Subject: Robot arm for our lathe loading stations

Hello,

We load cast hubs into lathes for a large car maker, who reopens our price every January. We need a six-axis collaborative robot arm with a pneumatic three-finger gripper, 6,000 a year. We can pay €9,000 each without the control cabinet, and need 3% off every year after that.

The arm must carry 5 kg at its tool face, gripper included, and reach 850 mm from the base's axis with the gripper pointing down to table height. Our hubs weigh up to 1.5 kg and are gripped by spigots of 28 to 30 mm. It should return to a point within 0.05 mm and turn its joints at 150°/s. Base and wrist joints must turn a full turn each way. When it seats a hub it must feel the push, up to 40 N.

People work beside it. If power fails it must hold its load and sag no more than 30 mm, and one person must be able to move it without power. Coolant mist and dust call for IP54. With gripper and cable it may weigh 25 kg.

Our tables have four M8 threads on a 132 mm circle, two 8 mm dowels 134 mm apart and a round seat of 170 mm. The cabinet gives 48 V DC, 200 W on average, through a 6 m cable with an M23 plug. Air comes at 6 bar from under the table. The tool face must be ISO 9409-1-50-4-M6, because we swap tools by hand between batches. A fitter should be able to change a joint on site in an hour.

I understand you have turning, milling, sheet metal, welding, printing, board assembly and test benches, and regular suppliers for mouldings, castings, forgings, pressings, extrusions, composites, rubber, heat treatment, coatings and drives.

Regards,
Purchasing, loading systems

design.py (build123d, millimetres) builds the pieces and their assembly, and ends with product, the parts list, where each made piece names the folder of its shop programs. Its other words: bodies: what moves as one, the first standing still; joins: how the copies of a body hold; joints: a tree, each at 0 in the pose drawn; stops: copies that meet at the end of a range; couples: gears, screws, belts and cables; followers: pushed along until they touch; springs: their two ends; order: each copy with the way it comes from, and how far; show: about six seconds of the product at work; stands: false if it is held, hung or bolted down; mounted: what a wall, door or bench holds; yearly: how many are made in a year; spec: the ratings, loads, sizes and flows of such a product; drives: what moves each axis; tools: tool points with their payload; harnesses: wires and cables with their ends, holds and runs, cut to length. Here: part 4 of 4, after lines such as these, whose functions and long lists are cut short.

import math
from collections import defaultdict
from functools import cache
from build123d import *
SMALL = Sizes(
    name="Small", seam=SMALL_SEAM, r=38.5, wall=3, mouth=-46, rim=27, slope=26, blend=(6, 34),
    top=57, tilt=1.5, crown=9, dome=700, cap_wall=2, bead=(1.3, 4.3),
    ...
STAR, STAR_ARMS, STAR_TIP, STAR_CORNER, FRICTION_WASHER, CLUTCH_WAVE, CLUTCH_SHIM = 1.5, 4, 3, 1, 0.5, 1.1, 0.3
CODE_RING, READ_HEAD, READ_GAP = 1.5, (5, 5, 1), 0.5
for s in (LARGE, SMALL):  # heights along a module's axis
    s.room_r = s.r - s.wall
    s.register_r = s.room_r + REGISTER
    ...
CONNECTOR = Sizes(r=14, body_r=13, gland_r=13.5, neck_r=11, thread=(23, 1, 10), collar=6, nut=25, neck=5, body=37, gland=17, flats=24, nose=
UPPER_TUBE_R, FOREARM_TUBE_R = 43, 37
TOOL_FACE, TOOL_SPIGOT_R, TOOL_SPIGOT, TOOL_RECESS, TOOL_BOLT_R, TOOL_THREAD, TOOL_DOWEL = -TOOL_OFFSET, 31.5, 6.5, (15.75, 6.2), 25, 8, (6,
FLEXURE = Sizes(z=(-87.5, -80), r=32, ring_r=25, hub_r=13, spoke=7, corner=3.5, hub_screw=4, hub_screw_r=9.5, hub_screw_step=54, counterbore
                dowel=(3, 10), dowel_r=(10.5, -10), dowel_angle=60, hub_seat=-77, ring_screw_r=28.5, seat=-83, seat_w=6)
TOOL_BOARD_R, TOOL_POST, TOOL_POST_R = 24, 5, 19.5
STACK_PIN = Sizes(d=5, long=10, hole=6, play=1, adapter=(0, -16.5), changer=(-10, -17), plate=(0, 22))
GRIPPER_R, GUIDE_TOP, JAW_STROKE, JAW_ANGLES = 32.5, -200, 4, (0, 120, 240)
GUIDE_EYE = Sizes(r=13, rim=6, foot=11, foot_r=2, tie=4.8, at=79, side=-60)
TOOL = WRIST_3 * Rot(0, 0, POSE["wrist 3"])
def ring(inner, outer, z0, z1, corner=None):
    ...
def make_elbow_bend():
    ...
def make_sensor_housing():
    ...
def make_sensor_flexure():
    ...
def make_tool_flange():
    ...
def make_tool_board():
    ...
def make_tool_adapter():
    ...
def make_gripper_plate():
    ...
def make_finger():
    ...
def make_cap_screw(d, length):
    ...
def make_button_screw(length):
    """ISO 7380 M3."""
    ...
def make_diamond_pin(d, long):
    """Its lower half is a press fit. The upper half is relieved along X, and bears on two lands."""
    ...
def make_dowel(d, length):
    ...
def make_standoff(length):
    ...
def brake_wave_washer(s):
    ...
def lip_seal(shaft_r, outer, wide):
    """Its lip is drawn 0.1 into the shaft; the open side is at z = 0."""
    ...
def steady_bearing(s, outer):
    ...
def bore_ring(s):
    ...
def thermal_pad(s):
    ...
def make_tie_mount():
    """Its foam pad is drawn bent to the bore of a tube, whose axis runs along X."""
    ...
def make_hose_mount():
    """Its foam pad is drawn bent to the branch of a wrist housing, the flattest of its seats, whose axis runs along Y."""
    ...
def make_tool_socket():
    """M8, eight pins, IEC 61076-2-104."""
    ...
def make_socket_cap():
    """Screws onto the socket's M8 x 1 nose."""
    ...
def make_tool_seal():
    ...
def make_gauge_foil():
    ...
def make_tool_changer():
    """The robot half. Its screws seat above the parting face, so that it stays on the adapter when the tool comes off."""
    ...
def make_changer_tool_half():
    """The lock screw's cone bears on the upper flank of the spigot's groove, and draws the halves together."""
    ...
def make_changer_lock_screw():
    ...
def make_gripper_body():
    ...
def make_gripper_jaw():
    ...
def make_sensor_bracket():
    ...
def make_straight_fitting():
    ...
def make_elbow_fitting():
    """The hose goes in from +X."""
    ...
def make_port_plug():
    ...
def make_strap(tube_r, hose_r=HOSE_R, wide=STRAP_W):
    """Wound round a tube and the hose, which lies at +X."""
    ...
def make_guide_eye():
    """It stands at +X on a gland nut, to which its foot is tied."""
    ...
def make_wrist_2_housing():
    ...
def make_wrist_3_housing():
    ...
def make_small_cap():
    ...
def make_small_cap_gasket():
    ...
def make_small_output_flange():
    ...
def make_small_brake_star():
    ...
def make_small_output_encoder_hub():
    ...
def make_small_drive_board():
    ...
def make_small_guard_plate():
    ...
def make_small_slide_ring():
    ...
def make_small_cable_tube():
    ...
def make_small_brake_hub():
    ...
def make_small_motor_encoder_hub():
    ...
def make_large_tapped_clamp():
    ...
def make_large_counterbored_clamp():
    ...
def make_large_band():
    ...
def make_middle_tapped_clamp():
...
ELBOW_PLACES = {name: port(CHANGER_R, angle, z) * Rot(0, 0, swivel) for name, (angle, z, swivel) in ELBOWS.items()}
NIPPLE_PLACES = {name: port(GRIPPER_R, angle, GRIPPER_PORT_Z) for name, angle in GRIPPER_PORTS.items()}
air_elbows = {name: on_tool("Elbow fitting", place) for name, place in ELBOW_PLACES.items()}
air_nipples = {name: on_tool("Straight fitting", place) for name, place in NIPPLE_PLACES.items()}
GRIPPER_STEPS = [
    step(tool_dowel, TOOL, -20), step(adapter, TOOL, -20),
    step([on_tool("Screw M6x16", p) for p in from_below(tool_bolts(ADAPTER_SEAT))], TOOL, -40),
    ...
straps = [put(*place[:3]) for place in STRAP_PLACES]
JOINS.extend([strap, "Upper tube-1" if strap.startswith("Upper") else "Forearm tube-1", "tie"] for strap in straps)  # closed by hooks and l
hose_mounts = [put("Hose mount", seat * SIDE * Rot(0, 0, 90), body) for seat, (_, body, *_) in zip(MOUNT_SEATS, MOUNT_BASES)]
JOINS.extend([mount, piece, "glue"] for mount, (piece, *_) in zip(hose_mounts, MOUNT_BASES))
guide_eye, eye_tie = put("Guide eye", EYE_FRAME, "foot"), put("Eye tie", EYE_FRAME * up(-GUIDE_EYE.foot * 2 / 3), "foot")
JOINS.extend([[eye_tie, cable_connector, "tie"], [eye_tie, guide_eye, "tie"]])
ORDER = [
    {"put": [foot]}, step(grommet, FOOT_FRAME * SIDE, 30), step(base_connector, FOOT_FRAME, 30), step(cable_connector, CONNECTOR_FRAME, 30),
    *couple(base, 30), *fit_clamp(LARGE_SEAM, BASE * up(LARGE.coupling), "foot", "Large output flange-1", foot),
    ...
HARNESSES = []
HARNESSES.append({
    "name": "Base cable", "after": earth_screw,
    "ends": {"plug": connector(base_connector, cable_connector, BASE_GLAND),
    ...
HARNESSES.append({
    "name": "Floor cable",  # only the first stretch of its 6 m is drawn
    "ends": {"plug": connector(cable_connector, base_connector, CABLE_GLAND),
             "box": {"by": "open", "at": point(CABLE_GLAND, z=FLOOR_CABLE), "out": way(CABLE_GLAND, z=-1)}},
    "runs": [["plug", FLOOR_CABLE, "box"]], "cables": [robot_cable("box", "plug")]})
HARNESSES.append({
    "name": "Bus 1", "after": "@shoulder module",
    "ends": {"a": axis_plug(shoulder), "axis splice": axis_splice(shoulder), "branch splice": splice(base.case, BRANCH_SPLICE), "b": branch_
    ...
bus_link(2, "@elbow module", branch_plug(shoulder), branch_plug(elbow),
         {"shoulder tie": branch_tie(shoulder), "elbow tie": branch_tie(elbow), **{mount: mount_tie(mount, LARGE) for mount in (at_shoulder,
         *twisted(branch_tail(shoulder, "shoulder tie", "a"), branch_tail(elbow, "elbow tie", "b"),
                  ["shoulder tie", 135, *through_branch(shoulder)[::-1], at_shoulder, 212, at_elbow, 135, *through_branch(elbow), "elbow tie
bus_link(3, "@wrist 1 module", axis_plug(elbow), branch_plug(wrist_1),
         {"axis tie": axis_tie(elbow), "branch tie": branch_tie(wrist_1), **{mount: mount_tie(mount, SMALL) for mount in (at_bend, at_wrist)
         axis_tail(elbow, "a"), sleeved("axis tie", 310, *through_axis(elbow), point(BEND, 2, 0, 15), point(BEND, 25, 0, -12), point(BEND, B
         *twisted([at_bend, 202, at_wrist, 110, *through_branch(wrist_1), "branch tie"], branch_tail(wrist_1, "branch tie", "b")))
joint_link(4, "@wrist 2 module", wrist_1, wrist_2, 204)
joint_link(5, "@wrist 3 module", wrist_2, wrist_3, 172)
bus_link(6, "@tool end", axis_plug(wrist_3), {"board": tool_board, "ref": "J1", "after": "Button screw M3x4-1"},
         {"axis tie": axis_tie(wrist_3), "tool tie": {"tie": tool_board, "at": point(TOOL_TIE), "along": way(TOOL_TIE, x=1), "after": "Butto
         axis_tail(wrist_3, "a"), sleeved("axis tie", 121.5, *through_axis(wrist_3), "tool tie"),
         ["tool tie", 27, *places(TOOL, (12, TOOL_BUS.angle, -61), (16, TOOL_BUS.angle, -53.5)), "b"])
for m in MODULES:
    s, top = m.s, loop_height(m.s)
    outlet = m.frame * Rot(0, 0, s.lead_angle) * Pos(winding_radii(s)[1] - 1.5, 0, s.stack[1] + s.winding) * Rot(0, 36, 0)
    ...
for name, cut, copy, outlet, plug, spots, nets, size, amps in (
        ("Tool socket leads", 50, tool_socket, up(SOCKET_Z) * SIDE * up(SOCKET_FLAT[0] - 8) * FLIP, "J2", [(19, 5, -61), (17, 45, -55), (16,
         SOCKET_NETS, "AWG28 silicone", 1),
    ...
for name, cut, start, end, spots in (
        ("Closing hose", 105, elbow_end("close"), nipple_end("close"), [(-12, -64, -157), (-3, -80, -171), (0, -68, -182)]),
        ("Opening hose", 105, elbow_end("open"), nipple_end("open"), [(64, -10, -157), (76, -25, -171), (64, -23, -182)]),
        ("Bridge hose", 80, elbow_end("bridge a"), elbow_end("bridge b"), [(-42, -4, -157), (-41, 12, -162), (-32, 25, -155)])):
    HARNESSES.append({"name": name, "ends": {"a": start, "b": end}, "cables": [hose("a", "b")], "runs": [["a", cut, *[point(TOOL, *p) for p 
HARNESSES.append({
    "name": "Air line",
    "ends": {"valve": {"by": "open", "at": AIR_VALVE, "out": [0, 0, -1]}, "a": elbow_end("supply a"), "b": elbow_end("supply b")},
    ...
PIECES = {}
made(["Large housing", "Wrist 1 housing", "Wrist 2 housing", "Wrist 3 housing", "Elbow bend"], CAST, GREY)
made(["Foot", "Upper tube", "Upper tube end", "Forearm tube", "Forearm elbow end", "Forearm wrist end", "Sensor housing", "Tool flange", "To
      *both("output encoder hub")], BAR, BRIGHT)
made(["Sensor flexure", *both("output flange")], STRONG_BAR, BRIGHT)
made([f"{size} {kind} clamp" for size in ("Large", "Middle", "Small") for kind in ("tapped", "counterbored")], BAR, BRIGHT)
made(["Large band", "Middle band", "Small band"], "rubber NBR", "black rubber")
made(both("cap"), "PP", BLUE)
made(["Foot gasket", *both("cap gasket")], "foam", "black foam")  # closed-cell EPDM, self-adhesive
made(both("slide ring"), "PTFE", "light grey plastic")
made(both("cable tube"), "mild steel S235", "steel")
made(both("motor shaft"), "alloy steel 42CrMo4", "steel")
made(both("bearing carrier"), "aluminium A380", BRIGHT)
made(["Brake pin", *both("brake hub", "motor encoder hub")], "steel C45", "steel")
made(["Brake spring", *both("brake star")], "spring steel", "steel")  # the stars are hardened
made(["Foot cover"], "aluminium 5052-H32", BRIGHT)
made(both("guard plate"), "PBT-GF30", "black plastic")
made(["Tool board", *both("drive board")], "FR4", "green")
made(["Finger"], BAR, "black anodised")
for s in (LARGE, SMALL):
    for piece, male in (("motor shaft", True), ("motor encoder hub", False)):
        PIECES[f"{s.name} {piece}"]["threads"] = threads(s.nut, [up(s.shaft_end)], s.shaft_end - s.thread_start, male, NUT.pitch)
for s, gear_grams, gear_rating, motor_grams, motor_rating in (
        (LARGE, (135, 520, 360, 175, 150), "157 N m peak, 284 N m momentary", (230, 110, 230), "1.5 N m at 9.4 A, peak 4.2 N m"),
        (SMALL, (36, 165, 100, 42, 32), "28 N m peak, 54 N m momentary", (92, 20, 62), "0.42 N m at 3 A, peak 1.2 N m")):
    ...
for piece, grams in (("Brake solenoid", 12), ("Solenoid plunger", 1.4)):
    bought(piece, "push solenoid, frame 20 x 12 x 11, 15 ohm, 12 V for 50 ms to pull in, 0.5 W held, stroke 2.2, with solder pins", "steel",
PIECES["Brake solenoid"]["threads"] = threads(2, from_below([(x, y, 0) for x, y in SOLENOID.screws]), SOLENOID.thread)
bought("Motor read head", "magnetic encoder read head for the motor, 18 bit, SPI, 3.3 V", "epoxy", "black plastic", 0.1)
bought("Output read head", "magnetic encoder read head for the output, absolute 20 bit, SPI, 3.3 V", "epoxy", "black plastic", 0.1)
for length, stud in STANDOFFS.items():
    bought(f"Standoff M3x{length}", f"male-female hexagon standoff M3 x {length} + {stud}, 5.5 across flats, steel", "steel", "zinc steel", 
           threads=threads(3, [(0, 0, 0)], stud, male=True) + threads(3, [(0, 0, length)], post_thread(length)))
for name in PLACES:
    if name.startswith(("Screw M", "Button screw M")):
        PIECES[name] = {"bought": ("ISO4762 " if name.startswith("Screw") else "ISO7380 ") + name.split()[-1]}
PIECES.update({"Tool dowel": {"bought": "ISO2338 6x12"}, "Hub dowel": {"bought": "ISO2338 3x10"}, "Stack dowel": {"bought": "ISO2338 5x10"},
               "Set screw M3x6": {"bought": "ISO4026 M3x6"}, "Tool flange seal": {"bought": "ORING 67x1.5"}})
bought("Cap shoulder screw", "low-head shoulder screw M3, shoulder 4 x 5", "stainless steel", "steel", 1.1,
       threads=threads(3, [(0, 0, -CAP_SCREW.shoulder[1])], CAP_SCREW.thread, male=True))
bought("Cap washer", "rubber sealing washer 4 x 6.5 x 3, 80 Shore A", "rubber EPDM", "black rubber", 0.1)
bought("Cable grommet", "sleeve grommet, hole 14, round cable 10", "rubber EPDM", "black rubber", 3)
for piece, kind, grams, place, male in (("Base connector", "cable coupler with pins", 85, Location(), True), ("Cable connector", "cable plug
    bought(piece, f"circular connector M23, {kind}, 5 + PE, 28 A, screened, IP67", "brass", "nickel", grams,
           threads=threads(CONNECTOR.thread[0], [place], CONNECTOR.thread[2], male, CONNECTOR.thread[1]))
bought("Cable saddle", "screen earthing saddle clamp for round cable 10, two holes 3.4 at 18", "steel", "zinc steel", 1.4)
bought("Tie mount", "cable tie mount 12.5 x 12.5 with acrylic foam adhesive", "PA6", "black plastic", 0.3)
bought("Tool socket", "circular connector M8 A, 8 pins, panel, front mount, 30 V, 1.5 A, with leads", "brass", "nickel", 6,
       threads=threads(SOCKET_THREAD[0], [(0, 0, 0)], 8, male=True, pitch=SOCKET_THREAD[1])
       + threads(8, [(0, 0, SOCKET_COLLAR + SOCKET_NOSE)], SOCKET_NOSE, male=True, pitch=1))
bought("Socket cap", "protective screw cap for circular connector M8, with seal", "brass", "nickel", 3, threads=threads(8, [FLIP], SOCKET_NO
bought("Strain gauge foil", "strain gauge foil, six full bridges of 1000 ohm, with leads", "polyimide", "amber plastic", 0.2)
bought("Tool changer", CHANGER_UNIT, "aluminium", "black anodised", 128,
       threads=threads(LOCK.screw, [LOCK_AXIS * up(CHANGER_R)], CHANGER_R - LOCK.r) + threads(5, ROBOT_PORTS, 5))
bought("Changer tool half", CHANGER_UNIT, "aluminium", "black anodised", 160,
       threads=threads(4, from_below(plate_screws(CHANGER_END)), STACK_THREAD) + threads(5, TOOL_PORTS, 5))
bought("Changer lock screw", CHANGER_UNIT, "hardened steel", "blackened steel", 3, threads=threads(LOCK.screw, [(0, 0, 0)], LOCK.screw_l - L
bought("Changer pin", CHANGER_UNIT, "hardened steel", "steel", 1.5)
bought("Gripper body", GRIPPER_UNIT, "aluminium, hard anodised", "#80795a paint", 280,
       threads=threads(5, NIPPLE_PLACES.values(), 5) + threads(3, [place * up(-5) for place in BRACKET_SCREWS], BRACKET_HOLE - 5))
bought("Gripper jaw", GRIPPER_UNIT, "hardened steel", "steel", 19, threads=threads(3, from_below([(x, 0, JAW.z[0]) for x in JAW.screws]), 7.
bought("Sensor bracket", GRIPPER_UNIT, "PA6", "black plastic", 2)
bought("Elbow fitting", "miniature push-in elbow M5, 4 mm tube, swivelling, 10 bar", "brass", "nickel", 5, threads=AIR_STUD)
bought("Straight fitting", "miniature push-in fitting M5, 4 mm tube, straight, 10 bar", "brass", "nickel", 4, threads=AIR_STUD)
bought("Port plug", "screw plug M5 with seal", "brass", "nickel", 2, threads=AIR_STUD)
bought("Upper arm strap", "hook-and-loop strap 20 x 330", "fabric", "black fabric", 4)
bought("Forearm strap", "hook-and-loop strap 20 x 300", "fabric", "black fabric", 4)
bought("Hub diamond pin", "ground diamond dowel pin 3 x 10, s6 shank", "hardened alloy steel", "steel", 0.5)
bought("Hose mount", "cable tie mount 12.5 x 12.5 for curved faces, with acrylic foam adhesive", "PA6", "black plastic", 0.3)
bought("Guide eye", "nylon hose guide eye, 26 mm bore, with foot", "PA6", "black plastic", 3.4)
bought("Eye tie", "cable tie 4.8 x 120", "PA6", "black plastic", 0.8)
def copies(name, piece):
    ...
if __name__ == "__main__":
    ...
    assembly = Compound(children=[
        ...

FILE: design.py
        *copies("Screw M3x22", make_cap_screw(3, 22)),  # Screw M3x22
        *copies("Small output flange", make_small_output_flange()),  # Small output flange
        *copies("Small cable tube", make_small_cable_tube()),  # Small cable tube
        *copies("Small output seal", lip_seal(SMALL.nose_r, SMALL.nose_seal_r, SMALL.seal_w)),  # Small output seal
        *copies("Screw M3x16", make_cap_screw(3, 16)),  # Screw M3x16
        *copies("Small slide ring", make_small_slide_ring()),  # Small slide ring
        *copies("Small brake hub", make_small_brake_hub()),  # Small brake hub
        *copies("Small brake star", make_small_brake_star()),  # Small brake star
        *copies("Small friction washer", ring(SMALL.sleeve_r, SMALL.disc_r, 0, FRICTION_WASHER)),  # Small friction washer
        *copies("Small brake wave washer", brake_wave_washer(SMALL)),  # Small brake wave washer
        *copies("Small clutch shim", ring(SMALL.sleeve_r, SMALL.disc_r, 0, CLUTCH_SHIM)),  # Small clutch shim
        *copies("Small motor encoder hub", make_small_motor_encoder_hub()),  # Small motor encoder hub
        *copies("Small bore ring", bore_ring(SMALL)),  # Small bore ring
        *copies("Small encoder ring", ring(SMALL.sleeve_r, SMALL.disc_r, 0, CODE_RING)),  # Small encoder ring
        *copies("Small output encoder hub", make_small_output_encoder_hub()),  # Small output encoder hub
        *copies("Small thermal pad", thermal_pad(SMALL)),  # Small thermal pad
        *copies("Small drive board", make_small_drive_board()),  # Small drive board
        *copies("Small guard plate", make_small_guard_plate()),  # Small guard plate
        *copies("Small steady bearing inner ring", steady_bearing(SMALL, outer=False)),  # Small steady bearing inner ring
        *copies("Small steady bearing outer ring", steady_bearing(SMALL, outer=True)),  # Small steady bearing outer ring
        *copies("Small cap gasket", make_small_cap_gasket()),  # Small cap gasket
        *copies("Small cap", make_small_cap()),  # Small cap
        *copies("Wrist 2 housing", make_wrist_2_housing()),  # Wrist 2 housing
        *copies("Wrist 3 housing", make_wrist_3_housing()),  # Wrist 3 housing
        *copies("Elbow bend", make_elbow_bend()),  # Elbow bend
        *copies("Sensor housing", make_sensor_housing()),  # Sensor housing
        *copies("Sensor flexure", make_sensor_flexure()),  # Sensor flexure
        *copies("Strain gauge foil", make_gauge_foil()),  # Strain gauge foil
        *copies("Tool flange", make_tool_flange()),  # Tool flange
        *copies("Tool flange seal", make_tool_seal()),  # Tool flange seal
        *copies("Tool board", make_tool_board()),  # Tool board
        *copies("Tool socket", make_tool_socket()),  # Tool socket
        *copies("Socket cap", make_socket_cap()),  # Socket cap
        *copies("Hub dowel", make_dowel(*FLEXURE.dowel)),  # Hub dowel
        *copies("Hub diamond pin", make_diamond_pin(*FLEXURE.dowel)),  # Hub diamond pin
        *copies("Screw M4x10", make_cap_screw(4, 10)),  # Screw M4x10
        *copies("Screw M3x10", make_cap_screw(3, 10)),  # Screw M3x10
        *copies("Standoff M3x5", make_standoff(TOOL_POST)),  # Standoff M3x5
        *copies("Button screw M3x4", make_button_screw(4)),  # Button screw M3x4
        *copies("Tool adapter", make_tool_adapter()),  # Tool adapter
        *copies("Tool changer", make_tool_changer()),  # Tool changer
        *copies("Changer tool half", make_changer_tool_half()),  # Changer tool half
        *copies("Changer lock screw", make_changer_lock_screw()),  # Changer lock screw
        *copies("Changer pin", make_dowel(STACK_PIN.d, STACK_PIN.long)),  # Changer pin
        *copies("Stack dowel", make_dowel(STACK_PIN.d, STACK_PIN.long)),  # Stack dowel
        *copies("Screw M4x20", make_cap_screw(4, 20)),  # Screw M4x20
        *copies("Screw M4x30", make_cap_screw(4, 30)),  # Screw M4x30
        *copies("Gripper plate", make_gripper_plate()),  # Gripper plate
        *copies("Gripper body", make_gripper_body()),  # Gripper body
        *copies("Tool dowel", make_dowel(TOOL_DOWEL[0], 12)),  # Tool dowel
        *copies("Sensor bracket", make_sensor_bracket()),  # Sensor bracket
        *copies("Gripper jaw", make_gripper_jaw()),  # Gripper jaw
        *copies("Finger", make_finger()),  # Finger
        *copies("Elbow fitting", make_elbow_fitting()),  # Elbow fitting
        *copies("Straight fitting", make_straight_fitting()),  # Straight fitting
        *copies("Screw M6x16", make_cap_screw(6, 16)),  # Screw M6x16
        *copies("Screw M4x16", make_cap_screw(4, 16)),  # Screw M4x16
        *copies("Port plug", make_port_plug()),  # Port plug
        *copies("Upper arm strap", make_strap(UPPER_TUBE_R)),  # Upper arm strap
        *copies("Forearm strap", make_strap(FOREARM_TUBE_R)),  # Forearm strap
        *copies("Hose mount", make_hose_mount()),  # Hose mount
        *copies("Guide eye", make_guide_eye()),  # Guide eye
        *copies("Eye tie", make_strap(CONNECTOR.gland_r, GUIDE_EYE.foot_r, GUIDE_EYE.tie)),  # Eye tie
        *copies("Large tapped clamp", make_large_tapped_clamp()),  # Large tapped clamp
        *copies("Large counterbored clamp", make_large_counterbored_clamp()),  # Large counterbored clamp
        *copies("Large band", make_large_band()),  # Large band
        *copies("Upper tube", make_upper_tube()),  # Upper tube
        *copies("Upper tube end", make_upper_tube_end()),  # Upper tube end
        *copies("Tie mount", make_tie_mount()),  # Tie mount
        *copies("Forearm tube", make_forearm_tube()),  # Forearm tube
        *copies("Forearm elbow end", make_forearm_elbow_end()),  # Forearm elbow end
        *copies("Forearm wrist end", make_forearm_wrist_end()),  # Forearm wrist end
        *copies("Middle tapped clamp", make_middle_tapped_clamp()),  # Middle tapped clamp
        *copies("Middle counterbored clamp", make_middle_counterbored_clamp()),  # Middle counterbored clamp
        *copies("Middle band", make_middle_band()),  # Middle band
        *copies("Small tapped clamp", make_small_tapped_clamp()),  # Small tapped clamp
        *copies("Small counterbored clamp", make_small_counterbored_clamp()),  # Small counterbored clamp
        *copies("Screw M3x12", make_cap_screw(3, 12)),  # Screw M3x12
        *copies("Small band", make_small_band()),  # Small band
    ])

GRIP, RELEASE = ({f"jaw {n}": at for n in (1, 2, 3)} for at in (JAW_STROKE, 0))
RAISED = {"shoulder": 0, "elbow": 0, "wrist 1": 0}
LOWERED = {"shoulder": -14, "elbow": -4, "wrist 1": -18}  # the tool stays upright

product = {
    "name": "Six-axis collaborative robot arm, 5 kg, with pneumatic gripper",
    "yearly": 6000,
    "pieces": PIECES, "bodies": BODIES, "joins": JOINS, "joints": JOINTS, "stops": STOPS, "couples": COUPLES,
    "followers": FOLLOWERS, "springs": SPRINGS, "drives": DRIVES,
    "tools": [{"on": tool_flange, "at": point(TOOL, z=TOOL_FACE), "payload_kg": 5}],
    "harnesses": HARNESSES,
    "order": ORDER,
    "stands": False, "mounted": [foot],
    "show": [{"move": LOWERED, "seconds": 1}, {"move": GRIP, "seconds": 0.3},
             {"move": {"base": 35, "shoulder": 8, "elbow": 28, "wrist 1": 10, "wrist 2": -45, "wrist 3": 30}, "seconds": 1.3},
             {"move": {"base": 70, **LOWERED, "wrist 2": 0, "wrist 3": 60}, "seconds": 1.4}, {"move": RELEASE, "seconds": 0.3},
             {"move": RAISED, "seconds": 0.7}, {"move": {"base": 0, "wrist 3": 0}, "seconds": 1.1}],
    # 20.6 kg of arm with its 6 m cable, and an estimated 1.1 kg of gripper stack
    "spec": {"grams": 21700, "volts": 48, "watts": 200, "ip": 54, "mates": [[foot, "PCD 132"], [tool_flange, "PCD 50"]],
             "flows": [{"of": "air", "bar": 6, "in": point(TOOL * ELBOW_PLACES[name], z=-3), "out": point(TOOL * place, z=-3), "bore": 2}
                       for name, place in NIPPLE_PLACES.items()]},
}
